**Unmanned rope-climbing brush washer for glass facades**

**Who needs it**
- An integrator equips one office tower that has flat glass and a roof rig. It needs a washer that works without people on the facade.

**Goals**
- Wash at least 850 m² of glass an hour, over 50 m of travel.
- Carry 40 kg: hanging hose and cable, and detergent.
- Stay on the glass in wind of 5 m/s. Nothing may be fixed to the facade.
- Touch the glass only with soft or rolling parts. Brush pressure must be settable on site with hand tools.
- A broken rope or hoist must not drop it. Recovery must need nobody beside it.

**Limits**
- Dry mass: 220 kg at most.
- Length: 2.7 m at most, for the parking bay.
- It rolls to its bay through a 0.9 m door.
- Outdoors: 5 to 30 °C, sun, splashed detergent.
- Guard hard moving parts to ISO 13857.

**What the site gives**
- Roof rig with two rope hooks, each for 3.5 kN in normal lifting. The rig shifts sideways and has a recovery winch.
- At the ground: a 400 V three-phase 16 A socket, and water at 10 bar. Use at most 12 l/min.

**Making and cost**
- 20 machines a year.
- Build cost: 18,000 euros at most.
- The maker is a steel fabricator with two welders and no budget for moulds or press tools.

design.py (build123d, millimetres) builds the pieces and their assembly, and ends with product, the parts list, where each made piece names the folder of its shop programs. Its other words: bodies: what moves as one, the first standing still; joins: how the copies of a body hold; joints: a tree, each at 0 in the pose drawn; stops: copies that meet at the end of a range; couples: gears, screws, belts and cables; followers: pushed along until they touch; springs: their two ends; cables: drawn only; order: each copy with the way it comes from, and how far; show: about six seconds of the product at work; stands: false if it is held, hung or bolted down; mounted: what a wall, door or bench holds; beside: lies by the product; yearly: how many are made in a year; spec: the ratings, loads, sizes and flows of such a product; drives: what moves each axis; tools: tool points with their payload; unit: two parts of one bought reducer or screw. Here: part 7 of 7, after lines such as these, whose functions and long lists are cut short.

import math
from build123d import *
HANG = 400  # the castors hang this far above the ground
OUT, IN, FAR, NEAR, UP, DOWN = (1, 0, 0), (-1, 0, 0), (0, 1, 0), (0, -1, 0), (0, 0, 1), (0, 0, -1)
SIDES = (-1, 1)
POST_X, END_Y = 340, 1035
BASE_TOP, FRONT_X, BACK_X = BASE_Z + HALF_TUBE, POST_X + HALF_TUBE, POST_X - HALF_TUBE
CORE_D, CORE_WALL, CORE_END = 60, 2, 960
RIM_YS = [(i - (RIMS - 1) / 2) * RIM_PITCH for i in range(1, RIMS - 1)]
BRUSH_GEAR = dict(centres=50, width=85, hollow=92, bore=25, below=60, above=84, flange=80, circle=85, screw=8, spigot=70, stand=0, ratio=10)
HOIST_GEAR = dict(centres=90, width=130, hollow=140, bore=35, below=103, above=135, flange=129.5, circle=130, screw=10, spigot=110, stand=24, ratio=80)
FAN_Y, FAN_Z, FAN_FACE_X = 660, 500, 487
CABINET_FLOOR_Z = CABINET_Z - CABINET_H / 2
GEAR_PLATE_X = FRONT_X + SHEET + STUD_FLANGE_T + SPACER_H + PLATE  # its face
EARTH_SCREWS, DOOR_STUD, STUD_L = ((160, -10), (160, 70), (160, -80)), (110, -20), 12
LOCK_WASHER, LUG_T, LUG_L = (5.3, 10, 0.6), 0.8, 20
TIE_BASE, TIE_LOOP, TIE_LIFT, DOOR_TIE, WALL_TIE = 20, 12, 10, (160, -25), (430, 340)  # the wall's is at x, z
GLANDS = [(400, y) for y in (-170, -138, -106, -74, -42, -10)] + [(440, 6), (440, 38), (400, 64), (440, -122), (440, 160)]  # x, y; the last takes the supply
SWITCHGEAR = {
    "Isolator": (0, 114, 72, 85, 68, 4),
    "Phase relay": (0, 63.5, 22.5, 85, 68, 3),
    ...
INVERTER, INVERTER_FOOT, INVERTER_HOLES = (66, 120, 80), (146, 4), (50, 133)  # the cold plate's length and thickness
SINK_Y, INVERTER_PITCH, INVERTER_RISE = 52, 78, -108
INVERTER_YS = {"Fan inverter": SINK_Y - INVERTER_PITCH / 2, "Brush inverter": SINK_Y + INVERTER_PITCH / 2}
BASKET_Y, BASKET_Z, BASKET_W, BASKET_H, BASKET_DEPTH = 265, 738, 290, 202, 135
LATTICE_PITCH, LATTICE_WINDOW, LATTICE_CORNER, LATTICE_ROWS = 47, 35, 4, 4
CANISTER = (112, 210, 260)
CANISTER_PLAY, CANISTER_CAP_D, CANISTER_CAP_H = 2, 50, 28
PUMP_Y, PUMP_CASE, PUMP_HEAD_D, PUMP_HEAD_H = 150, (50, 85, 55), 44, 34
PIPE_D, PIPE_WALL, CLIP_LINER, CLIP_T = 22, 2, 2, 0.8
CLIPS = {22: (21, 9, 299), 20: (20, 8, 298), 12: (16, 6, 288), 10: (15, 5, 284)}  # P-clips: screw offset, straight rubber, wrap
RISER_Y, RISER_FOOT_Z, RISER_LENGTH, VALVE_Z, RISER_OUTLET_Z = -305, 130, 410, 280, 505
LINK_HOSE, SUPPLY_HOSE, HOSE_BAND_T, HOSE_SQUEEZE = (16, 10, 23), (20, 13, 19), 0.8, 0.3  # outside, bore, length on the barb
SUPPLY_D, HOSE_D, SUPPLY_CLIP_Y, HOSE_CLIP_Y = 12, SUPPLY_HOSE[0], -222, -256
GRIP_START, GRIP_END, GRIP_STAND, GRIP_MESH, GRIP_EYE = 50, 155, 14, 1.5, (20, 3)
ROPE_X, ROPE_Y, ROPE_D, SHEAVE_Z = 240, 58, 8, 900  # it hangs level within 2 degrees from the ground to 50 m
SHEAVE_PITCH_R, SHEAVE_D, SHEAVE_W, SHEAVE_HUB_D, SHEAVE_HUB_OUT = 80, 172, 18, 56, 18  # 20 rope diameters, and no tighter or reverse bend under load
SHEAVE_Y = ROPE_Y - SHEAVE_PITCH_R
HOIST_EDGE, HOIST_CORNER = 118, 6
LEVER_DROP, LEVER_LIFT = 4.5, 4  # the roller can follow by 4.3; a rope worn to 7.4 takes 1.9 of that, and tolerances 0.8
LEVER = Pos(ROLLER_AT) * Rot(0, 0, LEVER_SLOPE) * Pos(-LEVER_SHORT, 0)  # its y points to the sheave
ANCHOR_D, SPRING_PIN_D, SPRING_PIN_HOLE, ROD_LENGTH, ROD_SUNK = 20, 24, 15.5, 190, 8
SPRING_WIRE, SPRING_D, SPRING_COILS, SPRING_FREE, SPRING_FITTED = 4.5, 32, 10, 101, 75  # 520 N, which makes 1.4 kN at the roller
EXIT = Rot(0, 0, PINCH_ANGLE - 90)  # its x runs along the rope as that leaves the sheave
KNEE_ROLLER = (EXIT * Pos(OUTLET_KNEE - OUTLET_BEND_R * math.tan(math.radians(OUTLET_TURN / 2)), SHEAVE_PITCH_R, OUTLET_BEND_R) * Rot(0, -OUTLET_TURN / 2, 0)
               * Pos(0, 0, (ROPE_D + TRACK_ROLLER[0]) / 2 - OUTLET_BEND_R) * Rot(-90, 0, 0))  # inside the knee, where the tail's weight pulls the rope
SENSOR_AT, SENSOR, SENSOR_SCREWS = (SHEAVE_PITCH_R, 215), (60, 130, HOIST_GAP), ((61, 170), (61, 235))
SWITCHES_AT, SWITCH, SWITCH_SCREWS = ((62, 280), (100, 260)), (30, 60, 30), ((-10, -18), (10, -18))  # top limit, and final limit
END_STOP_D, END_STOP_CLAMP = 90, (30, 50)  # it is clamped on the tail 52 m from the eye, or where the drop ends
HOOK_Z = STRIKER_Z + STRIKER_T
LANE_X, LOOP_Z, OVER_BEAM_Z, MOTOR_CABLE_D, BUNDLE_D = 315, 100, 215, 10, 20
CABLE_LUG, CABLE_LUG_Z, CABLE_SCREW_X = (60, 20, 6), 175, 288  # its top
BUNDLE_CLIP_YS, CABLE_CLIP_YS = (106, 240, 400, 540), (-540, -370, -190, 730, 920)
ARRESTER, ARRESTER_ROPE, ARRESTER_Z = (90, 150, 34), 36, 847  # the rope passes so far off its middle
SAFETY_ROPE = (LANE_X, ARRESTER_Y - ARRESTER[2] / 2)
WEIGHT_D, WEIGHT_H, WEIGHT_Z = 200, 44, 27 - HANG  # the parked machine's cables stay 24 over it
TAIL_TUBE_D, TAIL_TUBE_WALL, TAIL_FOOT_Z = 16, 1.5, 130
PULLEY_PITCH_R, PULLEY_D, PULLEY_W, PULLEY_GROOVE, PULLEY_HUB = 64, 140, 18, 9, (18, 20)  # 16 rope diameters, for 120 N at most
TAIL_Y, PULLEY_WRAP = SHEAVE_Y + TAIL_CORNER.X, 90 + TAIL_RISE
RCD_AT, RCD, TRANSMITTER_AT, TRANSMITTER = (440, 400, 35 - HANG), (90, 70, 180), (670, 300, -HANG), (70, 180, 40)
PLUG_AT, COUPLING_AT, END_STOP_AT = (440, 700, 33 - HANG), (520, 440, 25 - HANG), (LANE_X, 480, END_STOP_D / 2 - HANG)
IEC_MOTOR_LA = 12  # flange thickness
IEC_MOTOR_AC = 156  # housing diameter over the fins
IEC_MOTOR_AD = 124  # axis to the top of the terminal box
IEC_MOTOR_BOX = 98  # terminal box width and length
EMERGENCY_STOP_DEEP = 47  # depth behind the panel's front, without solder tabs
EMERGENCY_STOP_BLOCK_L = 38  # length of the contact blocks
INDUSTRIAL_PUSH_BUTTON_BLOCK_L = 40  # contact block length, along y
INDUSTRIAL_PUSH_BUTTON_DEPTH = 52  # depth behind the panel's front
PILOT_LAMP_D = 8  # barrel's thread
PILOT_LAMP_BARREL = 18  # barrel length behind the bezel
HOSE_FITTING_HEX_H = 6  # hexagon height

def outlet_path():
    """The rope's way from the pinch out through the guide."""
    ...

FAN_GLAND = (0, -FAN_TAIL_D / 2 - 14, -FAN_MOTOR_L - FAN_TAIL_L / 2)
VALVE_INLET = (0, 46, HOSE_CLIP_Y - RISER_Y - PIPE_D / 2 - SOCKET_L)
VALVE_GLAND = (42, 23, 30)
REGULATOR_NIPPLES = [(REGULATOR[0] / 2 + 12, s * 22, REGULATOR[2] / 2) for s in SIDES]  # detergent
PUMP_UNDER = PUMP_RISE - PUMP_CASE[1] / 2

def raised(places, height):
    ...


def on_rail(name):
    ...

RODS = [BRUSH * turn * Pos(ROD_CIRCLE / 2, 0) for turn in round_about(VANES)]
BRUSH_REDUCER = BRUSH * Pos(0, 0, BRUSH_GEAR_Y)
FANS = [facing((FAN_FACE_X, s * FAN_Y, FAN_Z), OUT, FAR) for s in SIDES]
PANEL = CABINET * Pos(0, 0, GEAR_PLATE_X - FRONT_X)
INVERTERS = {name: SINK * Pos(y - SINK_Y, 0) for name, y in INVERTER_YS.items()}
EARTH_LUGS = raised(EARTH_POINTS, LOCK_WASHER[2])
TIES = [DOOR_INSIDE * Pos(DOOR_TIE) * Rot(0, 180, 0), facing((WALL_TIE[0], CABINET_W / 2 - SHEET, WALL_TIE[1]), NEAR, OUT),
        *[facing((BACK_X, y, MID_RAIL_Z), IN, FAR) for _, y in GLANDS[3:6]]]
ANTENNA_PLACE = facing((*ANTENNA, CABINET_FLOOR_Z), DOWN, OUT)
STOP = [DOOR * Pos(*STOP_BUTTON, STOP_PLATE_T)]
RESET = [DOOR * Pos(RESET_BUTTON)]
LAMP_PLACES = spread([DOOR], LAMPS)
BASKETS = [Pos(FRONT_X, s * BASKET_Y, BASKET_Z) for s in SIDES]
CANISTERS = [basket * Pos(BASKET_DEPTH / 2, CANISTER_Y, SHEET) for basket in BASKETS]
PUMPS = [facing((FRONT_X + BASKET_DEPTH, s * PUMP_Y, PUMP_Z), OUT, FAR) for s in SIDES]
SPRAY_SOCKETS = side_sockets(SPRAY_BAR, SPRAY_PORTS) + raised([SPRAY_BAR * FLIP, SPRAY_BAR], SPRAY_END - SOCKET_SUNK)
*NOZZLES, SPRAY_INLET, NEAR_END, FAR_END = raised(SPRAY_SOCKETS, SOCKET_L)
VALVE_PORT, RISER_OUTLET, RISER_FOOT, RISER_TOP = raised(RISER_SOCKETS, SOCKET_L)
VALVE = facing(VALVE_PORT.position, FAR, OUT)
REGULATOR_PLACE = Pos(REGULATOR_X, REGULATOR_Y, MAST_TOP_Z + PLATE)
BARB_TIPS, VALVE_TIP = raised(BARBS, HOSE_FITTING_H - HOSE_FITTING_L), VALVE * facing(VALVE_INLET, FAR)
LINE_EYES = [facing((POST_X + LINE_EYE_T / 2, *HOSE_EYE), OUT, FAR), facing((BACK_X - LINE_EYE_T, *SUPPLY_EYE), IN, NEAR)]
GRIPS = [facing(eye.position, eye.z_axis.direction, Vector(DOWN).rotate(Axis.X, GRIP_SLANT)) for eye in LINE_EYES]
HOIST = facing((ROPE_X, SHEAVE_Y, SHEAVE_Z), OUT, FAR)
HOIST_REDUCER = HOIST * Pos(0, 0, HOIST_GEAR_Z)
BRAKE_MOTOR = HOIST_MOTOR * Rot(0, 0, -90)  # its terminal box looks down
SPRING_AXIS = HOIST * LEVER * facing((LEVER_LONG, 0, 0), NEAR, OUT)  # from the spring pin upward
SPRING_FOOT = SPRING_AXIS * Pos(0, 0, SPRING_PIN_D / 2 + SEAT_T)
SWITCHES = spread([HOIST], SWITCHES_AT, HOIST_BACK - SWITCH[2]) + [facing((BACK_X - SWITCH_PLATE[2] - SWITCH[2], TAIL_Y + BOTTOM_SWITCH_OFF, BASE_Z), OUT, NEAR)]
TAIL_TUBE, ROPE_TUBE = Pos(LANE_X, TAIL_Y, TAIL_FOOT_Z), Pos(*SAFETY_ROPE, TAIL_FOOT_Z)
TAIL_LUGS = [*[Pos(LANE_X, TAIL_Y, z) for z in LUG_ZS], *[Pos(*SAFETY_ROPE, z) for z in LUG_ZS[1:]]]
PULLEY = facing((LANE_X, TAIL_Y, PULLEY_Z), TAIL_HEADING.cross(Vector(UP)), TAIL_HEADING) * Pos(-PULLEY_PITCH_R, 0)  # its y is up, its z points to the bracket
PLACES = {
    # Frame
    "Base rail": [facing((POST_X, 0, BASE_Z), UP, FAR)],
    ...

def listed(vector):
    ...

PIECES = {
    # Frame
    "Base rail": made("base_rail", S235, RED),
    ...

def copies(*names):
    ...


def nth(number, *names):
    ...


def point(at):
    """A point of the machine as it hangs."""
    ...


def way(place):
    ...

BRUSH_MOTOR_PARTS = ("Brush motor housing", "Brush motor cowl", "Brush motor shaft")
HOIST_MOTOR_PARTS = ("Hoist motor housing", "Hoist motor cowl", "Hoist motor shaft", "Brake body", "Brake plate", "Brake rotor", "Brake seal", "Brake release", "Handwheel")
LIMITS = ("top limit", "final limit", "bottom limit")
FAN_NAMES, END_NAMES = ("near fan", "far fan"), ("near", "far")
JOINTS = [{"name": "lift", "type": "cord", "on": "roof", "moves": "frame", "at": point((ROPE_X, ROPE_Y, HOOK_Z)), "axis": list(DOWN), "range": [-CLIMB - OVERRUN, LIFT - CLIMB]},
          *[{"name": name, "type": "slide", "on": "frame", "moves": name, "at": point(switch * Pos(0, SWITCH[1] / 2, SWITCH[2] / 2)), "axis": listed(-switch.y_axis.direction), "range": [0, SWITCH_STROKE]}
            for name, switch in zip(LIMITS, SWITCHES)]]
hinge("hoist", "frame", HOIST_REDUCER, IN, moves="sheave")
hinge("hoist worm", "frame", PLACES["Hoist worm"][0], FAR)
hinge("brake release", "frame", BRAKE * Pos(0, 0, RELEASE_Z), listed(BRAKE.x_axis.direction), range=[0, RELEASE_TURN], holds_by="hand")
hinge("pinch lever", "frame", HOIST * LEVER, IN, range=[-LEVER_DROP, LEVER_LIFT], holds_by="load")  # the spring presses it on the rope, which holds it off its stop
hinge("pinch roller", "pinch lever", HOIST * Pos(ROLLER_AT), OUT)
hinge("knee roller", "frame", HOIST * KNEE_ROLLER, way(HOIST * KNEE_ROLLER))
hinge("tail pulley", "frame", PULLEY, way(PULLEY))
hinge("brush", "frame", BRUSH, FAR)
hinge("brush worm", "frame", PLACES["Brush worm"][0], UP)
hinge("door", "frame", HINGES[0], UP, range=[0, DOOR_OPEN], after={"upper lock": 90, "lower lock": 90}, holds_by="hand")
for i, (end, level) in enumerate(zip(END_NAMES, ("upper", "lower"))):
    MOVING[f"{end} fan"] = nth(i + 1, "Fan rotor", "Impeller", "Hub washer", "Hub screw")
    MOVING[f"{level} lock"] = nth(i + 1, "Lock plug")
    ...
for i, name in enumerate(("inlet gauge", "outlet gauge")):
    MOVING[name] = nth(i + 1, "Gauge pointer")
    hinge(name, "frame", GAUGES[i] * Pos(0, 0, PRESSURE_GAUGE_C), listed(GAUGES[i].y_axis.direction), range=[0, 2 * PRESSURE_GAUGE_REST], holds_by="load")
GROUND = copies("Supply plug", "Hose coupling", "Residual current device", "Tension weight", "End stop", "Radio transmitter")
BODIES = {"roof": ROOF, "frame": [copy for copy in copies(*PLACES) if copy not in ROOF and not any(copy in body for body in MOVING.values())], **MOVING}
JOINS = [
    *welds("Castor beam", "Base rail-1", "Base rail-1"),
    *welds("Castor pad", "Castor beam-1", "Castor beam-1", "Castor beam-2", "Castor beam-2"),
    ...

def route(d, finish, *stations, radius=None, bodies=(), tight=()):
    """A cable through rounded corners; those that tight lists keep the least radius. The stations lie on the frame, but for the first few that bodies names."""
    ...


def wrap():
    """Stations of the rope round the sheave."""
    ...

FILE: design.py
def rope_tail():
    """Through the guide, over the pulley, and down the tail tube to its end stop on the ground."""
    led = [["frame", point(edge @ (i / 4)), listed(edge % (i / 4))] for edge in (HOIST * outlet_path()).order_edges() for i in range(4 if edge.geom_type == GeomType.CIRCLE else 1)]
    spokes = [PULLEY * Rot(0, 0, PULLEY_WRAP * i / 6) * Pos(PULLEY_PITCH_R, 0) for i in range(6, -1, -1)]
    stop = Vector(END_STOP_AT)
    hanging = route(ROPE_D, "steel", TAIL_TUBE, (LANE_X, TAIL_Y, stop.Z), stop + (0, END_STOP_CLAMP[1], 0), radius=150, bodies=["frame", "roof", "roof"])
    return led + [["frame", point(at), listed(-at.y_axis.direction)] for at in spokes] + hanging["through"]


def safety_rope():
    """Straight from the roof through arrester and tube to the weight; what is left over lies on the ground."""
    taut = [[body, point((*SAFETY_ROPE, z)), list(DOWN)] for body, z in (("roof", HOOK_Z), ("frame", ARRESTER_Z + ARRESTER[1] / 2), ("frame", TAIL_FOOT_Z), ("roof", WEIGHT_Z + WEIGHT_H))]
    ground = Vector(*SAFETY_ROPE, ROPE_D / 2 - HANG)
    return taut + route(ROPE_D, "steel", (*SAFETY_ROPE, WEIGHT_Z + 2), ground, ground - Vector(0, WEIGHT_D, 0), bodies=["roof"] * 3)["through"]


def gripped(grip, d, y):
    """Where a line that comes down at y turns into its grip, and a point past the grip's end."""
    return [(grip * Pos(along, 0, GRIP_STAND + d / 2)).position for along in ((y - grip.position.Y) / grip.x_axis.direction.Y, GRIP_END + 50)]


def terminal(name, side, along=0, lift=20):
    """A point on the upper (1) or lower (-1) face of a unit in the cabinet."""
    place, height = (PANEL * Pos(INVERTER_YS[name], INVERTER_RISE), INVERTER[1]) if name in INVERTERS else (on_rail(name), SWITCHGEAR[name][3])
    return (place * Pos(along, side * height / 2, lift)).position


def from_gland(number, name, along=0):
    """From a unit down through a gland and out to the loop below the cabinet."""
    x, y = GLANDS[number]
    lift = 20 if name == "Terminal row" else min(x - GEAR_PLATE_X, 55)
    start = terminal(name, -1, along, lift)
    jog = [start - Vector(0, 0, 13), (x, y, CABINET_FLOOR_Z + 20)] if math.hypot(start.X - x, start.Y - y) > 1 else []
    return [start, *jog, (x, y, LOOP_Z)]


def up_the_lane(number, z):
    return [(LANE_X, GLANDS[number][1], LOOP_Z), (LANE_X, GLANDS[number][1], z)]


def in_clips(y, seat):
    """A point on the line through the clips; seat is its x and z."""
    return (seat[0], y, seat[1])


def along_the_rail(number, seat):
    return [(seat[0], GLANDS[number][1], LOOP_Z), in_clips(GLANDS[number][1], seat)]


def wire(finish, a, side_a, along_a, b, side_b, along_b):
    """A bundle of cores between two units; it passes in front of them where they share no gap."""
    start, end = terminal(a, side_a, along_a), terminal(b, side_b, along_b)
    first, last = start + Vector(0, 0, 16 * side_a), end + Vector(0, 0, 16 * side_b)
    if abs(first.Z - last.Z) > 45:
        return route(3, finish, start, first, *[(GEAR_PLATE_X + 79, at.Y, at.Z) for at in (first, last)], last, end)
    level = max(start.Z, end.Z) - 10 if side_a != side_b else (min if side_a < 0 else max)(first.Z, last.Z)
    return route(3, finish, start, *[(at.X, at.Y, level) for at in (first, last)], end)


def door_wires():
    """Two leads from each contact block and lamp, and the door's earth: through a tie on the door, in a slack loop past the hinges, and through a tie on the wall."""
    block, reset = EMERGENCY_STOP_BLOCK_L / 2, INDUSTRIAL_PUSH_BUTTON_BLOCK_L / 2 - 1
    starts = [*[(STOP[0] * Pos(5 * s, t * block, 8 - EMERGENCY_STOP_DEEP), (0, 0, t)) for s in SIDES for t in SIDES],
              *[(RESET[0] * Pos(-10, 6 * s - reset + 6, -INDUSTRIAL_PUSH_BUTTON_DEPTH + 4 * (s < 0)), IN if s > 0 else DOWN) for s in SIDES],
              *[(lamp * Pos(s * PILOT_LAMP_D / 5, 0, -PILOT_LAMP_BARREL - 15), UP) for lamp in LAMP_PLACES for s in SIDES], (LUG_ENDS[3], UP)]
    ends = [terminal("Safety relay", -1, along, 35) for along in (-10, -6, -2, 2, 6, 10)] + [terminal("Controller", -1, along, 35) for along in (-24, -8, 8, 24)]
    door_tie, wall_tie = [tie.position for tie in raised(TIES[:2], TIE_LIFT)]
    for i, (start, heading) in enumerate(starts):
        aside, earth = Vector(2.3 * (i % 3 - 1), 2.3 * (i // 3 - 1.5)), i == len(ends)
        loop = [door_tie + (0, 0, 22), door_tie - Vector(0, 0, 16), (door_tie + wall_tie) / 2 + (6, 0, -100), wall_tie - Vector(0, 0, 40)]
        if earth:
            lug = LUG_ENDS[1].position
            rest = [wall_tie + (0, 0, 150) + aside, lug + (0, 0, 22), lug]
        else:
            level = ends[i].Z - 10 + aside.Y
            rest = [Vector(wall_tie.X, wall_tie.Y, level) + aside, (ends[i].X + aside.X, 140, level), (ends[i].X + aside.X, ends[i].Y, level), ends[i]]
        lead = [start.position + Vector(heading) * 10]
        if i in (1, 3):  # from the stop button's upper terminals round the side of its blocks
            lead += [lead[0] + (0, 27 - 3 * i, 0), lead[0] + (0, 27 - 3 * i, -100)]
        if heading == IN:  # down behind the reset button's block
            lead.append(lead[0] - Vector(0, 0, 35))
        yield route(2.2, EARTH if earth else CONTROL, start, *lead, *[at + aside for at in loop], *rest, bodies=["door"] * (3 + len(lead)))


def dosing_hoses(i):
    """Suction from the canister and delivery to the regulator; both pass through the lattice of a basket's floor."""
    cap = (CANISTERS[i] * Pos(0, CANISTER[1] / 2 - 40, CANISTER[2] + CANISTER_CAP_H)).position
    inlet, outlet = [(PUMPS[i] * Pos(0, PUMP_UNDER - PUMP_HEAD_H - 10, PUMP_CASE[2] / 2 + s * 12)).position for s in SIDES]
    down = (BASKETS[i] * Pos((BASKET_DEPTH + LATTICE_PITCH) / 2, 2.5 * LATTICE_PITCH)).position
    up = (BASKETS[1] * Pos((BASKET_DEPTH - LATTICE_PITCH) / 2, 2.5 * LATTICE_PITCH - 8 + 16 * i)).position
    nipple, low = (REGULATOR_PLACE * Pos(REGULATOR_NIPPLES[i])).position, BASKET_Z - 24
    return [route(6, "white plastic", cap, cap + Vector(0, 0, 24), (down.X, down.Y, cap.Z + 24), (down.X, down.Y, low), (inlet.X, inlet.Y, low), inlet),
            route(6, "black plastic", outlet, (outlet.X, outlet.Y, low - 12 - 8 * i), (up.X, up.Y, low - 12 - 8 * i), (up.X, up.Y, cap.Z + 30), nipple + Vector(30, 0, 0), nipple)]


MOTOR_BOX_Z = -0.19 * IEC_MOTOR_AC - IEC_MOTOR_LA - 0.62 * IEC_MOTOR_BOX
HOIST_ENTRY = (BRAKE_MOTOR * Pos(IEC_MOTOR_BOX / 2 + 3, (IEC_MOTOR_AD + IEC_MOTOR_AC / 2) / 2 - 4, MOTOR_BOX_Z)).position
BRUSH_ENTRY = (PLACES["Brush motor housing"][0] * Pos(-IEC_MOTOR_BOX / 2 - 3, (IEC_MOTOR_AD + IEC_MOTOR_AC / 2) / 2 - 4, MOTOR_BOX_Z)).position
SENSOR_ENTRY = (HOIST * Pos(SENSOR_AT[0] + SENSOR[0] / 2, SENSOR_AT[1], -14)).position
FINAL_ENTRY, BOTTOM_ENTRY = [(switch * Pos(s * SWITCH[0] / 2, 0, SWITCH[2] / 2)).position for switch, s in zip(SWITCHES[1:], (1, -1))]
TOP_FOOT, FINAL_FOOT = [(switch * Pos(0, -SWITCH[1] / 2, SWITCH[2] / 2)).position for switch in SWITCHES[:2]]
(HOSE_TURN, HOSE_BELOW), (SUPPLY_TURN, SUPPLY_BELOW) = gripped(GRIPS[0], HOSE_D, HOSE_CLIP_Y), gripped(GRIPS[1], SUPPLY_D, SUPPLY_CLIP_Y)
PAST_PLATE_Y, RISE_Y = SHEAVE_Y + HOIST_EDGE + 10, SHEAVE_Y + HOIST_EDGE + 34
VALVE_ENTRY, VALVE_TAIL = (VALVE * Pos(VALVE_GLAND)).position, (VALVE * Pos(VALVE_INLET)).position
FAN_ENTRIES = [(fan * Pos(FAN_GLAND)).position for fan in FANS]
PUMP_ENTRIES = [(pump * Pos(-19 * s, PUMP_UNDER, 6)).position for pump, s in zip(PUMPS, SIDES)]
RISER_TIP, WATER_IN, WATER_OUT, SPRAY_TIP = [tip.position for tip in BARB_TIPS]
DRAIN_TIP = (RISER_FOOT * Pos(0, 0, 48)).position
SUPPLY_OVER_Z, SUPPLY_END = BASE_TOP + SUPPLY_D / 2 + CLIP_LINER + CLIP_T, terminal("Isolator", -1, 30, 25)
HOSE_RUN_X, HOSE_RISE_X, HOSE_RUN_Z, OVER_BEARER_Z, OVER_CABINET_Z = 228, 200, 678, 800, 680
LUG_ENDS = [lug * Pos(LUG_L, 0, 2.5) for lug in EARTH_LUGS]
COAX_START, COAX_END, TERMINALS = (ANTENNA_PLACE * Pos(0, 0, -10)).position, terminal("Radio receiver", -1, -12), (-30, -18, 6, 19, 31, -6)
LONE_SEAT, (BUNDLE_X, BUNDLE_Z) = [(CABLE_SCREW_X - CLIPS[d][0], CABLE_LUG_Z + d / 2 + CLIP_LINER + CLIP_T) for d in (MOTOR_CABLE_D, BUNDLE_D)]
BRUSH_SEAT, FAN_SEAT, SWITCH_SEAT = *[(BUNDLE_X + s * MOTOR_CABLE_D / 2, BUNDLE_Z) for s in SIDES], (BUNDLE_X, BUNDLE_Z + 7)
POWER, CONTROL, EARTH, YELLOW_CABLE = "black plastic", "blue plastic", "green plastic", "#d8c070 rubber"

# Electrics
# 400 V, three-phase, 16 A plug, 6.5 A drawn: C10 breaker and residual current device on the ground > yellow cable 5 x 1.5 mm2 > isolator > two line contactors in series.
#   Hoist motor, 0.75 kW, 1.9 A, 9 A starting: reversing contactors > overload relay > cable 4 x 1.5, sixth gland.
#     Its brake is fed from the motor's own terminals through a fast-off rectifier, so it closes whenever the motor loses its supply, by whatever cause.
#   Fan motors, 2 x 450 W, 1.3 A each: fan inverter > cables 4 x 1.5, seventh and eighth gland.
#   Brush motor, 0.55 kW, 1.5 A: brush inverter, which reverses it and limits its current > cable 4 x 1.5, ninth gland.
#   The earth core has its own screw on the gear plate, which carries the rails. Straps run on to bare studs in door and box,
#   and from the box's back to the frame; each motor is earthed by its fourth core.
#   The gear loses about 80 W. The inverters' cold plates pass 47 of them to the heat sink, 0.2 m2, which stands 35 K over still air, and less in the fans' draught.
#   The other 33 W and 55 W of sun on the door warm the shut box by 22 K: 52 C on a day of 30 C. All gear in it is taken for 55 C or more.
# 24 V, 4 A, from the rail supply, which has its own fuse: safety relay, controller, radio receiver, load limiter, tilt switch.
#   Ten of the controller's twelve outputs: climb, lower, fans, brush forward and back, valve, two pumps, two lamps.
#   Thirteen of its sixteen inputs: seven radio functions, the safety relay, the load limiter, the tilt switch, the overload relay, the top and the bottom limit.
#   Water valve, 0.35 A, and two dosing pumps, 0.25 A each: controller outputs > terminals > cables 2 x 1, first to third gland.
#   Top and final limit: cable 4 x 0.75, fourth gland. Load sensor: screened cable 4 x 0.34, fifth gland > load limiter. Bottom limit: cable 2 x 1, tenth gland.
#   The coil for climbing is wired through the top limit and the limiter's overload relay, 3 kN;
#   the coil for lowering through the bottom limit, the limiter's slack-rope relay, 0.6 kN, which stops the hoist on the ground, and the tilt switch.
#   A sill or railing catches one side only and leaves the rope taut: the tilt switch stops the hoist at 5 degrees either way (it hangs within 2.5), and it can still climb off.
#   Both coils return through the overload relay's contact; the fans run on while that is open.
# The stop button and the radio's stop open both channels of the safety relay; final limit and phase relay lie in the first.
# Two of its contacts hold the line contactors in, and the third feeds every controller output but the lamps. When it opens, all four motors lose their supply,
# the brake closes, the reversing pair drops, the valve shuts and the pumps stop. The blue button or the transmitter's eighth button resets it.
# No trip needs a hand on the machine: breaker and residual current device are reset on the ground, and overload relay, phase relay, rail supply and inverters reset by themselves;
#   nothing moves until a button is held again. The radio's button for lowering bridges the final limit, unless the climbing contactor has stuck. A dead mains is replaced at the plug.
# After a broken hoist or an arrested fall, the roof rig's recovery winch takes both master links and lowers machine and ropes as they hang.
#   Handwheel and brake release serve only within reach, at the ground or the roof's edge.
# Water, 10 l/min at 3 bar: the site's pump must give that at the working height, 9 bar at the ground for 50 m.
CABLES = [
    {"d": ROPE_D, "finish": "steel", "through": [
        ["roof", point((ROPE_X, ROPE_Y, HOOK_Z)), list(DOWN)], ["frame", point(HOIST * Pos(SHEAVE_PITCH_R, SENSOR_AT[1] + SENSOR[1] / 2)), list(DOWN)], *wrap(), *rope_tail()]},
    {"d": ROPE_D, "finish": "steel", "through": safety_rope()},
    route(SUPPLY_D, YELLOW_CABLE, RCD_AT, (RCD_AT[0], 190, RCD_AT[2]), SUPPLY_BELOW, SUPPLY_TURN, (SUPPLY_TURN.X, SUPPLY_CLIP_Y, SUPPLY_OVER_Z), (384, SUPPLY_CLIP_Y, SUPPLY_OVER_Z),
          (392, -212, 80), (400, -130, -60), (412, 40, -76), (*GLANDS[-1], 20), (*GLANDS[-1], 205), (405, 172, 290), (405, 172, 390), SUPPLY_END - Vector(0, 0, 40), SUPPLY_END,
          radius=150, bodies=["roof"] * 2, tight=(3,)),
    route(SUPPLY_D, YELLOW_CABLE, PLUG_AT, (RCD_AT[0], RCD_AT[1] + RCD[2], PLUG_AT[2]), bodies=["roof"] * 2),
    route(HOSE_D, "black rubber", COUPLING_AT, (COUPLING_AT[0], 190, COUPLING_AT[2]), HOSE_BELOW, HOSE_TURN, VALVE_TAIL, radius=150, bodies=["roof"] * 2, tight=(3,)),
    route(14, "black rubber", DRAIN_TIP, DRAIN_TIP - Vector(0, 0, 40), DRAIN_TIP - Vector(8, 22, 118)),
    route(LINK_HOSE[0], "light grey rubber", RISER_TIP, RISER_TIP + Vector(52, 0, 0), (RISER_TIP.X + 52, RISER_Y, HOSE_RUN_Z), (HOSE_RUN_X, RISER_Y, HOSE_RUN_Z), (HOSE_RUN_X, WATER_IN.Y, HOSE_RUN_Z),
          (HOSE_RISE_X, WATER_IN.Y, WATER_IN.Z), WATER_IN),
    route(LINK_HOSE[0], "light grey rubber", WATER_OUT, (HOSE_RISE_X, WATER_OUT.Y, WATER_OUT.Z), (HOSE_RISE_X, WATER_OUT.Y, SPRAY_TIP.Z + 60), SPRAY_TIP + Vector(0, 0, 60), SPRAY_TIP),
    *dosing_hoses(0), *dosing_hoses(1),
    route(7, "black rubber", *from_gland(0, "Terminal row", TERMINALS[0]), (VALVE_ENTRY.X, VALVE_ENTRY.Y, LOOP_Z), VALVE_ENTRY),
    *[route(7, "black rubber", *from_gland(1 + i, "Terminal row", TERMINALS[1 + i]), *up_the_lane(1 + i, OVER_CABINET_Z - 12 * i), (entry.X, entry.Y, OVER_CABINET_Z - 12 * i), entry) for i, entry in enumerate(PUMP_ENTRIES)],
    *[route(7, "black rubber", *from_gland(3 + i, "Terminal row", TERMINALS[3 + i]), *up_the_lane(3 + i, z), (LANE_X, PAST_PLATE_Y, z), (entry.X, PAST_PLATE_Y, z), (entry.X, RISE_Y, entry.Z - 90), (entry.X, RISE_Y, entry.Z), entry)
      for i, (entry, z) in enumerate(((FINAL_ENTRY, OVER_BEARER_Z + 14), (SENSOR_ENTRY, OVER_BEARER_Z)))],
    route(5, "black rubber", FINAL_FOOT, FINAL_FOOT - Vector(0, 0, 30), (TOP_FOOT.X, TOP_FOOT.Y, FINAL_FOOT.Z - 30), TOP_FOOT),
    route(7, "black rubber", *from_gland(9, "Terminal row", TERMINALS[5]), *along_the_rail(9, (BUNDLE_X - 16, SWITCH_SEAT[1] + 4)), in_clips(BUNDLE_CLIP_YS[0] - 30, SWITCH_SEAT),
          in_clips(BUNDLE_CLIP_YS[1] + 30, SWITCH_SEAT), (BOTTOM_ENTRY.X - 16, BOTTOM_ENTRY.Y + 45, OVER_BEAM_Z + 4), BOTTOM_ENTRY + (0, 45, 0), BOTTOM_ENTRY),
    route(MOTOR_CABLE_D, "black rubber", *from_gland(5, "Overload relay", 15), *up_the_lane(5, OVER_BEARER_Z - 14), (LANE_X - 22, -70, OVER_BEARER_Z - 14), (LANE_X - 22, HOIST_ENTRY.Y, OVER_BEARER_Z - 14),
          (HOIST_ENTRY.X + 70, HOIST_ENTRY.Y, HOIST_ENTRY.Z), HOIST_ENTRY),
    *[route(MOTOR_CABLE_D, "black rubber", *from_gland(6 + i, "Fan inverter", GLANDS[6 + i][1] - INVERTER_YS["Fan inverter"]), *along_the_rail(6 + i, seat), in_clips(s * (FAN_Y - 70), seat),
            (entry.X, entry.Y, OVER_BEAM_Z + 40), entry) for i, (s, seat, entry) in enumerate(zip(SIDES, (LONE_SEAT, FAN_SEAT), FAN_ENTRIES))],
    route(MOTOR_CABLE_D, "black rubber", *from_gland(8, "Brush inverter", GLANDS[8][1] - INVERTER_YS["Brush inverter"]), *along_the_rail(8, BRUSH_SEAT), in_clips(FAN_Y - 40, BRUSH_SEAT),
          in_clips(CABLE_CLIP_YS[-2] - 40, LONE_SEAT), in_clips(CABLE_CLIP_YS[-1] + 35, LONE_SEAT), (LONE_SEAT[0], END_Y, OVER_BEAM_Z),
          (BRUSH_ENTRY.X, END_Y, OVER_BEAM_Z), (BRUSH_ENTRY.X, END_Y, BRUSH_ENTRY.Z), BRUSH_ENTRY),
    route(3, EARTH, SUPPLY_END + (0, 4, 0), SUPPLY_END + (0, 4, -30), LUG_ENDS[0].position + (0, 0, 24), LUG_ENDS[0]),
    *[route(3, EARTH, low, low.position + (0, 0, 16), high.position - Vector(0, 0, 16), high) for low, high in ((LUG_ENDS[2], LUG_ENDS[4]), (LUG_ENDS[6], LUG_ENDS[5]))],
    route(3, "black plastic", COAX_START, COAX_START + (0, 0, 26), (GEAR_PLATE_X + 82, COAX_START.Y, COAX_START.Z + 26), (GEAR_PLATE_X + 82, COAX_END.Y, COAX_END.Z - 24), COAX_END - Vector(0, 0, 24), COAX_END),
    wire(POWER, "Isolator", 1, -24, "Phase relay", 1, 0),
    wire(POWER, "Isolator", 1, -8, "Power supply", 1, 26),
    wire(POWER, "Isolator", -1, -20, "First contactor", 1, 8),
    wire(POWER, "First contactor", -1, 0, "Second contactor", -1, 0),
    wire(POWER, "Second contactor", 1, 0, "Reversing contactor", 1, 30),
    wire(POWER, "Reversing contactor", -1, -30, "Overload relay", 1, 14),
    wire(POWER, "Second contactor", 1, 18, "Fan inverter", 1, 8),
    wire(POWER, "Fan inverter", 1, 26, "Brush inverter", 1, -10),
    wire(CONTROL, "Power supply", -1, 0, "Safety relay", 1, 0),
    wire(CONTROL, "Power supply", -1, 10, "Controller", 1, 18),
    wire(CONTROL, "Controller", 1, 28, "Radio receiver", -1, 4),
    wire(CONTROL, "Radio receiver", 1, 0, "Safety relay", -1, 8),
    wire(CONTROL, "Safety relay", 1, -8, "First contactor", 1, -14),
    wire(CONTROL, "Safety relay", 1, 8, "Second contactor", 1, -14),
    wire(CONTROL, "Safety relay", 1, 4, "Controller", 1, -28),  # its third contact, to the outputs' common and to an input
    wire(CONTROL, "Safety relay", 1, -4, "Phase relay", -1, 0),
    wire(CONTROL, "Phase relay", -1, 8, "Terminal row", 1, TERMINALS[3]),  # on through the final limit
    wire(CONTROL, "Terminal row", 1, 12, "Safety relay", -1, -8),
    wire(CONTROL, "Radio receiver", -1, 13, "Terminal row", 1, 0),  # the relay for lowering, across the final limit
    wire(CONTROL, "Reversing contactor", 1, -36, "Safety relay", -1, 0),  # the climbing contactor's mirror contact, in the reset loop
    wire(CONTROL, "Power supply", 1, 10, "Load limiter", 1, 0),
    wire(CONTROL, "Load limiter", 1, -14, "Tilt switch", 1, 8),  # 24 V
    wire(CONTROL, "Load limiter", -1, -16, "Terminal row", 1, TERMINALS[4]),  # the sensor
    wire(CONTROL, "Load limiter", -1, -6, "Controller", 1, 38),
    wire(CONTROL, "Load limiter", -1, 6, "Terminal row", 1, 25),  # climbing, on through the top limit
    wire(CONTROL, "Load limiter", -1, 16, "Tilt switch", -1, 10),  # lowering, on through the tilt switch
    wire(CONTROL, "Tilt switch", -1, -10, "Terminal row", 1, -12),  # and through the bottom limit
    wire(CONTROL, "Terminal row", 1, 34, "Reversing contactor", 1, -20),  # to the two coils
    wire(CONTROL, "Reversing contactor", -1, -38, "Overload relay", 1, -4),  # their return
    wire(CONTROL, "Overload relay", 1, -16, "Controller", -1, 38),
    *[wire(CONTROL, "Controller", -1, along - 10, "Terminal row", 1, along) for along in (*TERMINALS[:3], TERMINALS[5])],
    wire(CONTROL, "Controller", -1, 14, "Fan inverter", 1, -20),
    wire(CONTROL, "Controller", -1, 26, "Brush inverter", 1, 14),
    *door_wires(),
]

# Order of assembly


def put(what, direction=None, travel=None, **more):
    step = {"put": [what] if isinstance(what, str) else list(what), **more}
    return {**step, "from": listed(direction), "travel": travel} if direction else step


def each(name, travel, numbers=None, sense=1):
    """Copies come in along their own axes; those that come the same way go in one step."""
    steps = {}
    for number in numbers or range(1, len(PLACES[name]) + 1):
        steps.setdefault(tuple(sense * value + 0 for value in way(PLACES[name][number - 1])), []).append(f"{name}-{number}")
    return [put(group, direction, travel) for direction, group in steps.items()]


def singly(name, travel, numbers=None, then=None):
    """One copy a step; then gives its further moves, outward from its place."""
    moves = lambda place: [listed(place.z_axis.direction * travel), *[listed(move) for move in then(place)]]
    return [put(f"{name}-{number}", path=moves(PLACES[name][number - 1])) for number in numbers or range(1, len(PLACES[name]) + 1)]


def unit(names, travel, numbers=None, sense=1):
    """The parts of a bought unit come in together, along the first one's axis."""
    return [put(nth(number, *names), Vector(way(PLACES[names[0]][number - 1])) * sense, travel) for number in numbers or range(1, len(PLACES[names[0]]) + 1)]


def group(name, steps, direction, travel):
    return [{"group": name, "steps": steps}, put(f"@{name}", direction, travel)]


def from_both_ends(name, travel):
    return [put(f"{name}-1", NEAR, travel), put(f"{name}-2", FAR, travel)]


def beside_reducer(reducer):
    return lambda place: [reducer.z_axis.direction * math.copysign(60, (reducer.inverse() * place).position.Z)]


def earth_terminal(stud, *moves):
    number = stud + len(EARTH_SCREWS)
    return [step for name, i in (("Earth lock washer", number), ("Earth lug", number), ("Earth nut", stud)) for step in singly(name, 15, [i], lambda place: moves)]


def hose_ends(name, numbers):
    """The hose is pushed on with its band loose, and the band is then crimped."""
    return [*each(f"{name} hose end", 30, numbers), *each(f"{name} hose band", 30, numbers)]


def clips(name, numbers):
    return [put(nth(number, name, f"{name} liner"), in_place="opened") for number in numbers]


def rope_tube_steps(name, lugs):
    return group(name.lower(), [put(f"{name}-1"), *[put(f"Tail lug-{i}", DOWN, round(TAIL_LUGS[i - 1].position.Z - TAIL_FOOT_Z) + 10) for i in lugs]], IN, 60)


FRAME_STEPS = [
    put("Base rail-1"), *from_both_ends("Castor beam", 40),
    *[step for i in range(1, 5) for step in group(f"castor pad {i}", [put(f"Castor pad-{i}"), *each("Castor nut", 10, range(4 * i - 3, 4 * i + 1))], DOWN, 20)], put(copies("End post", "Post", "Upright"), UP, 40),
    put(copies("Cross tube")[:8], IN, 40), put(copies("Cross tube")[8:], IN, 40), put(copies("Wall rail"), IN, 50), put("Mid rail-1", OUT, 50), put("Top rail-1", UP, 40),
    *rope_tube_steps("Tail tube", (1, 2, 3)), *rope_tube_steps("Safety rope tube", (4, 5)),
    put("Arrester bracket-1", FAR, 30), put(copies("Switch plate", "Cable lug"), IN, 20), put("Line eye-1", DOWN, 20), put("Line eye-2", IN, 20),
    *group("pulley bracket", [put("Pulley bracket-1"), put("Pulley band-1", -PULLEY.z_axis.direction, 20), *each("Pulley nut", 10)], UP, 20),
    put(copies("Top arm", "Mast", "Hoist bearer"), UP, 40), *each("Bearer sleeve", 35), *each("Bolt sleeve", 35), *each("Earth stud", 20, [4]),
    put("Regulator plate-1", UP, 20), *from_both_ends("Gusset", 20), put(copies("Hood lug"), OUT, 20),
    *from_both_ends("Bearing plate", 20), *each("Brush sleeve", 20, sense=-1), put("Torque pin-1", FAR, 20), *from_both_ends("Bumper arm", 40), *from_both_ends("Bumper cap", 20),
    put(copies("Fan arm"), OUT, 40), put(copies("Fan arm cap"), OUT, 20), put("Riser bracket-1", OUT, 50),
]
FRAME_FITTINGS = [*earth_terminal(4), *each("Cable tie", 20, range(3, len(TIES) + 1)), *each("Tail bush", 15, (2, 4)),
                  *singly("Tail bush", 15, [1], lambda place: [(-60, 0, 0), (0, 0, 260)]), *singly("Tail bush", 15, [3], lambda place: [(0, -60, 0), (0, 0, 430)]),
                  *unit(("Bundle clip", "Bundle clip liner"), 20), *unit(("Cable clip", "Cable clip liner"), 20), *each("Cable clip screw", 15),
                  *each("Rivet nut", 15), *each("Buffer", 15), *each("Buffer screw", 20), *each("Hose grip", 20), *each("Supply grip", 20), *each("Grip screw", 20)]
WHEEL_STEPS = [
    *unit(("Fixed castor bracket", "Fixed castor centre", "Fixed castor tyre"), 40, sense=-1),
    *unit(("Swivel castor plate", "Swivel castor fork", "Swivel castor pedal", "Swivel castor centre", "Swivel castor tyre"), 40, sense=-1),
    *each("Castor bolt", 25), *unit(("Bumper head", "Bumper fork", "Bumper wheel"), 40, sense=-1),
    *[step for i in (1, 2) for step in group(f"wall wheel {i}", [
        put(f"Wheel arm-{i}"), put(f"Wheel stop-{i}", UP, 10), put(f"Wheel yoke-{i}", IN, 20), put(f"Wheel cheek-{2 * i - 1}", NEAR, 20), put(f"Wheel cheek-{2 * i}", FAR, 20),
        *group(f"wheel and sleeve {i}", [put(nth(i, "Wall wheel centre", "Wall wheel tread", "Wall wheel bearing")), put(f"Wheel sleeve-{i}", NEAR, 70)], IN, 140),
        put(f"Axle bolt-{i}", NEAR, 100), put(f"Axle nut-{i}", FAR, 30)], DOWN, 120)],
    put(copies("U-bolt"), UP, 90), put(copies("Clamp plate"), DOWN, 30), *each("Clamp nut", 25),
]
HOOD_STEPS = [
    put("Hood middle-1", IN, 340),
    *group("near hood end", [put("Hood end-1"), put("Hood end plate-1", NEAR, 20)], IN, 340),
    *group("far hood end", [put("Hood end-2"), put("Hood end plate-2", FAR, 20)], IN, 340),
    *each("Hood washer", 10), *each("Hood screw", 50), *each("Lug screw", 25), *each("Hood nut", 15),
    *group("spray bar", [put("Spray bar-1"), *each("Pipe socket", 25, range(1, len(SPRAY_SOCKETS) + 1)), *each("Nozzle", 15), *each("Pipe plug", 20), *each("Hose barb", 15, [4]), *hose_ends("Link", [4]),
                         *clips("Pipe clip", range(1, 5))], UP, 60),
    *each("Spray bar screw", 55), *each("Spray bar nut", 30),
]
BRUSH_STEPS = [
    *group("roller", [
        put("Brush tube-1"), *[put(copy, FAR, round(CORE_END - y) + 10) for copy, y in zip(copies("Brush rim"), RIM_YS)],
        *each("Brush end rim", 40), *each("Brush hub", 30),
        *[step for i, rod in enumerate(RODS, 1) for step in (put(f"Brush vane-{i}", rod.x_axis.direction, 40), put(f"Brush rod-{i}", FAR, 2 * CORE_END))],
        *each("Brush disc", 80), *each("Disc washer", 10), *each("Disc screw", 25)], IN, 330),
    *unit(("Bearing housing", "Bearing outer ring", "Bearing inner ring"), 40), *each("Bearing washer", 10), *each("Bearing bolt", 45), *each("Bearing nut", 15),
    *each("Idle stub", 150), *each("Drive stub", 150), *each("Cross bolt", 70), *singly("Cross nut", 20, then=lambda place: [(0, 0, 50), (-260, 0, 0)]), *each("Grub screw", 10),
    *each("Bearing cap", 25), *each("Bearing ring", 110), put("Wheel key-1", OUT, 20),
    *group("brush drive", [
        put(copies("Brush reducer case", "Brush worm wheel", "Brush worm")), put(copies(*BRUSH_MOTOR_PARTS), DOWN, 50), *singly("Motor bolt", 22, range(1, 5), beside_reducer(BRUSH_REDUCER)),
        put("Torque arm-1", NEAR, 20), *each("Torque arm screw", 25), put("Rubber bush-1", NEAR, 20)], FAR, 110),
    *each("Stub washer", 10), *each("Stub screw", 25), *each("Drive cap", 25), *each("Drive cap screw", 25),
]
WATER_STEPS = [
    *group("riser", [put("Riser-1"), *each("Pipe socket", 25, range(len(SPRAY_SOCKETS) + 1, len(PLACES["Pipe socket"]) + 1)), *each("Water valve", 15), *each("Drain valve", 15),
                     *each("Hose barb", 15, [1]), *hose_ends("Link", [1]), *hose_ends("Supply", [1]), *unit(("Gauge stem", "Gauge case", "Gauge dial", "Gauge pointer"), 20, [1]), *clips("Pipe clip", (5, 6))], OUT, 60),
    *unit(("Hose clip", "Hose clip liner"), 30), *unit(("Supply clip", "Supply clip liner"), 30), *each("Clip screw", 45), *each("Clip nut", 9),
    *group("regulator", [put("Regulator-1"), *each("Hose barb", 15, (2, 3)), *hose_ends("Link", (2, 3)), *unit(("Gauge stem", "Gauge case", "Gauge dial", "Gauge pointer"), 20, [2]), *each("Regulator knob", 25)], UP, 40),
    *each("Regulator bolt", 20),
]
BASKET_STEPS = [
    *[step for i in (1, 2) for step in group(f"basket {i}", [
        put(f"Basket back-{i}"), *each("Basket nut", 10, range(4 * i - 3, 4 * i + 1)), put(f"Basket front-{i}", OUT, 150), put(f"Basket divider-{i}", UP, 210),
        put(nth(i, "Pump case", "Pump head"), OUT, 20), *each("Pump screw", 15, (2 * i - 1, 2 * i))], OUT, 60)],
    *each("Basket bolt", 45),
]
SPRING_WAY = way(SPRING_AXIS)

HOIST_STEPS = [
    *unit(("Limit switch", "Limit plunger"), 20, [3], sense=-1), *each("Switch screw", 40, (5, 6)), put("Arrester-1", path=[[0, -70, 0], [0, 0, 300]]), *each("Arrester screw", 25),
    *unit(("Tail pulley", "Tail pulley hub"), 30, sense=-1), *each("Pulley screw", 40),
    *group("hoist", [
        put(copies("Hoist reducer case", "Hoist worm wheel", "Hoist worm")), put(copies(*HOIST_MOTOR_PARTS), NEAR, 50), *singly("Motor bolt", 22, range(5, 9), beside_reducer(HOIST_REDUCER)),
        *group("handwheel cover", [put("Handwheel band-1"), put("Handwheel lid-1", NEAR, 20)], NEAR, 90), *each("Handwheel screw", 15),
        *group("hoist plate", [put("Hoist plate-1"), put(copies("Upper skirt", "Lower skirt", "Hoist nut"), OUT, 20), *each("Hoist post", 55), *each("Spring anchor", 55), *each("Post screw", 25),
                               *unit(("Limit switch", "Limit plunger"), 20, (1, 2), sense=-1), *each("Switch screw", 40, range(1, 5))], OUT, 20), *each("Reducer screw", 25),
        *group("sheave", [put("Hoist shaft-1"), put("Sheave key-1", UP, 15), put("Sheave-1", IN, 220), put("Shaft spacer-1", IN, 180), put("Hoist key-1", UP, 15)], OUT, 220),
        *each("Shaft washer", 10), *each("Shaft screw", 25),
        *group("guide", [put("Rope guide-1"), put(copies("Knee roller", "Knee roller hub"), -(HOIST * KNEE_ROLLER).y_axis.direction, 25), *each("Knee roller pin", 25),
                         put("Stripper-1", -(HOIST * EXIT).x_axis.direction, 80), *each("Stripper spacer", 25, sense=-1)], (HOIST * EXIT).x_axis.direction, 130),
        *each("Stripper screw", 70), *each("Guide sleeve", 65), *each("Guide washer", 45), *each("Guide screw", 75), *each("Load sensor", 20), *each("Sensor screw", 60),
        {"group": "lever", "steps": [put("Lever cheek-1"), put("Lever pin-1", OUT, 15), *group("pin and seat", [put("Spring pin-1"), put("Spring seat-1", SPRING_WAY, 10)], OUT, 15),
                                     *group("roller and bush", [put("Pinch roller-1"), put("Roller bush-1", OUT, 40)], OUT, 50), put("Lever cheek-2", OUT, 15)]},
        put("@lever", OUT, 60, turn={"at": point(HOIST * LEVER), "axis": list(IN), "angle": LEVER_LIFT}),  # lifted, the roller's rim passes the sheave's
        put("Spring rod-1", SPRING_WAY, ROD_LENGTH), *each("Spring sleeve", ROD_LENGTH), put("Pinch spring-1", SPRING_WAY, 140), put("Spring seat-2", SPRING_WAY, 65),
        *each("Spring washer", 60), *each("Spring nut", 60)], UP, 420),
    *each("Hoist bolt", 55), put("Hoist cover-1", path=[[15, 0, 0], [0, 0, 420]]), *each("Cover washer", 10), *each("Cover screw", 25),
]
FAN_STEPS = [
    *unit(("Fan motor", "Fan rotor"), 60), *each("Fan strut", 40), *each("Strut bolt", 50),
    *each("Rear guard", 130), *each("Fan motor bolt", 20), *each("Impeller", 50), *each("Hub washer", 10), *each("Hub screw", 20),
    *unit(("Front guard", "Guard badge"), 50), *each("Guard screw", 20),
]
CABINET_STEPS = [
    *group("cabinet", [put("Cabinet box-1"), *each("Cabinet frame", 20), put(copies("Hinge lower half"), FAR, 20), *each("Earth stud", 20, (2, 3)), *each("Plate stud", 20),
                       *earth_terminal(2, (0, -15, 0), (130, 0, 0)), *earth_terminal(3),
                       put("Cable tie-2", path=[[0, -30, 0], [80, 0, 0]]),
                       *each("Antenna", 15), *each("Antenna nut", 35),
                       *unit(("Gland body", "Gland seal", "Gland dome nut"), 20), *singly("Gland locknut", -35, then=lambda place: [(0, -math.copysign(20, place.position.Y), 0), (130, 0, 0)]),
                       *group("heat sink", [put("Heat sink-1"), *each("Sink gasket", 10)], IN, 20), *each("Sink washer", 10), *each("Sink screw", 15),
                       put(copies(*INVERTERS), OUT, 130), *each("Inverter screw", 15), *each("Plate spacer", 30),
                       *group("gear plate", [put("Gear plate-1"), put(copies("Top-hat rail", "Short top-hat rail"), OUT, 20), *each("Rail screw", 15),
                                             *each("Earth lock washer", 10, (1, 2, 3)), *each("Earth lug", 10, (1, 2, 3)), *each("Earth screw", 15), put(copies(*SWITCHGEAR), OUT, 20)], OUT, 130),
                       *each("Plate washer", 20), *each("Plate nut", 20)], OUT, 60),
    *each("Bolt seal", 20), *each("Cabinet bolt", 30),
    {"group": "door", "steps": [
        put("Cabinet door-1"), put(copies("Hinge upper half"), FAR, 20), *each("Earth stud", 20, [1]), *earth_terminal(1),
        put("Door gasket-1", IN, 20), *each("Cable tie", 20, [1]), *each("Lock barrel", 25), *each("Lock nut", 20, sense=-1), *each("Lock plug", 25, sense=-1),
        *each("Stop plate", 10),
        *unit(("Stop button body", "Stop button head"), 20), *each("Stop button nut", 20, sense=-1), *each("Stop button contacts", 20, sense=-1),
        *unit(("Reset barrel", "Reset button"), 25), *each("Reset nut", 20, sense=-1), *each("Reset contacts", 20, sense=-1),
        *unit(("Lamp bezel", "Lamp lens", "Lamp leads"), 40), *each("Lamp nut", 40, sense=-1)]},
    put("@door", path=[[0, 8.5, 0], [80, 0, 0]]), *each("Hinge pin", 40),  # the cams go behind the frame, then the pins are screwed in
]
ORDER = [*FRAME_STEPS, *FRAME_FITTINGS, *WHEEL_STEPS, *BASKET_STEPS, *HOOD_STEPS, *BRUSH_STEPS, *WATER_STEPS, *HOIST_STEPS, *FAN_STEPS, *CABINET_STEPS,
         put(copies("Canister"), UP, 210), put(copies("Rope eye") + GROUND, UP, 20), put("Striker-1", DOWN, 30)]

ROPE_A_DEGREE = math.radians(SHEAVE_PITCH_R)
SHOW_CLIMB = round(450 / ROPE_A_DEGREE)

product = {
    "name": "Rope-climbing facade washer",
    "yearly": 20,
    "pieces": PIECES,
    "bodies": BODIES,
    "joins": JOINS,
    "joints": JOINTS,
    "stops": [{"joint": "pinch lever", "at": -LEVER_DROP, "between": ["Lever cheek-1", "Spring anchor-1"]}],
    "followers": [{"joint": name, "between": [plunger, striker], "toward": -1}  # by the switch's own spring
                  for name, plunger, striker in zip(LIMITS, copies("Limit plunger"), ("Striker-1", "Striker-1", "End stop-1"))],  # the end stop lies on the ground until the tail lifts it
    "couples": [
        {"follows": "lift", "drive": "hoist", "ratio": -round(ROPE_A_DEGREE, 3), "drum": "Sheave-1"},  # the rope runs through by traction, 4.3 kN when worn, and is not wound up
        {"follows": "hoist worm", "drive": "hoist", "ratio": HOIST_GEAR["ratio"], "between": ["Hoist worm-1", "Hoist worm wheel-1"], "unit": True},
        {"follows": "brush worm", "drive": "brush", "ratio": BRUSH_GEAR["ratio"], "between": ["Brush worm-1", "Brush worm wheel-1"], "unit": True},
    ],
    "springs": [{"copy": "Pinch spring-1", "from": ["pinch lever", point(SPRING_FOOT)], "to": ["frame", point(SPRING_FOOT * Pos(0, 0, SPRING_FITTED))]}],
    "drives": [
        {"joint": "hoist", "by": ["Hoist motor housing-1", "Hoist motor shaft-1"], "rated": 257, "peak": 360, "speed": 105, "brake": True},
        {"joint": "brush", "by": ["Brush motor housing-1", "Brush motor shaft-1"], "rated": 32, "peak": 48, "speed": 840},  # 3.75 N m x 10 x 0.86
        *[{"joint": name, "by": nth(i + 1, "Fan motor", "Fan rotor"), "rated": 3, "peak": 4.5, "speed": 8400} for i, name in enumerate(FAN_NAMES)],
    ],
    "tools": [{"on": "Line eye-1", "at": point(LINE_EYES[0]), "payload_kg": 40}],  # 50 m of full hose and of cable, and the detergent, all at one point
    "cables": CABLES,
    "order": ORDER,
    "show": [
        {"move": {"near fan": 1080, "far fan": 1080, "brush": 180}, "seconds": 1, "steady": True},
        {"move": {"near fan": 3960, "far fan": 3960, "brush": 1260, "hoist": SHOW_CLIMB}, "seconds": 3, "steady": True},
        {"move": {"near fan": 6840, "far fan": 6840, "brush": 0, "hoist": 0}, "seconds": 3, "steady": True},
    ],
    "stands": False,  # it hangs at work; parked, it stands on its castors
    "mounted": copies("Rope eye", "Supply plug", "Hose coupling"),  # on the roof rig, and in the building's socket and tap
    "beside": copies("Radio transmitter"),
    "spec": {
        "grams": 180000, "volts": 400, "watts": 3100,
        "flows": [
            {"of": "water", "bar": 3, "in": point(VALVE * Pos(VALVE_INLET) * Pos(0, -3, 0)), "out": point(RISER_OUTLET * Pos(0, 0, HOSE_FITTING_HEX_H)), "bore": 6},
            {"of": "water", "bar": 3, "in": point(SPRAY_INLET * Pos(0, 0, HOSE_FITTING_HEX_H)), "out": point(NOZZLES[0] * Pos(0, 0, 8)), "bore": 6},
        ],
    },
}
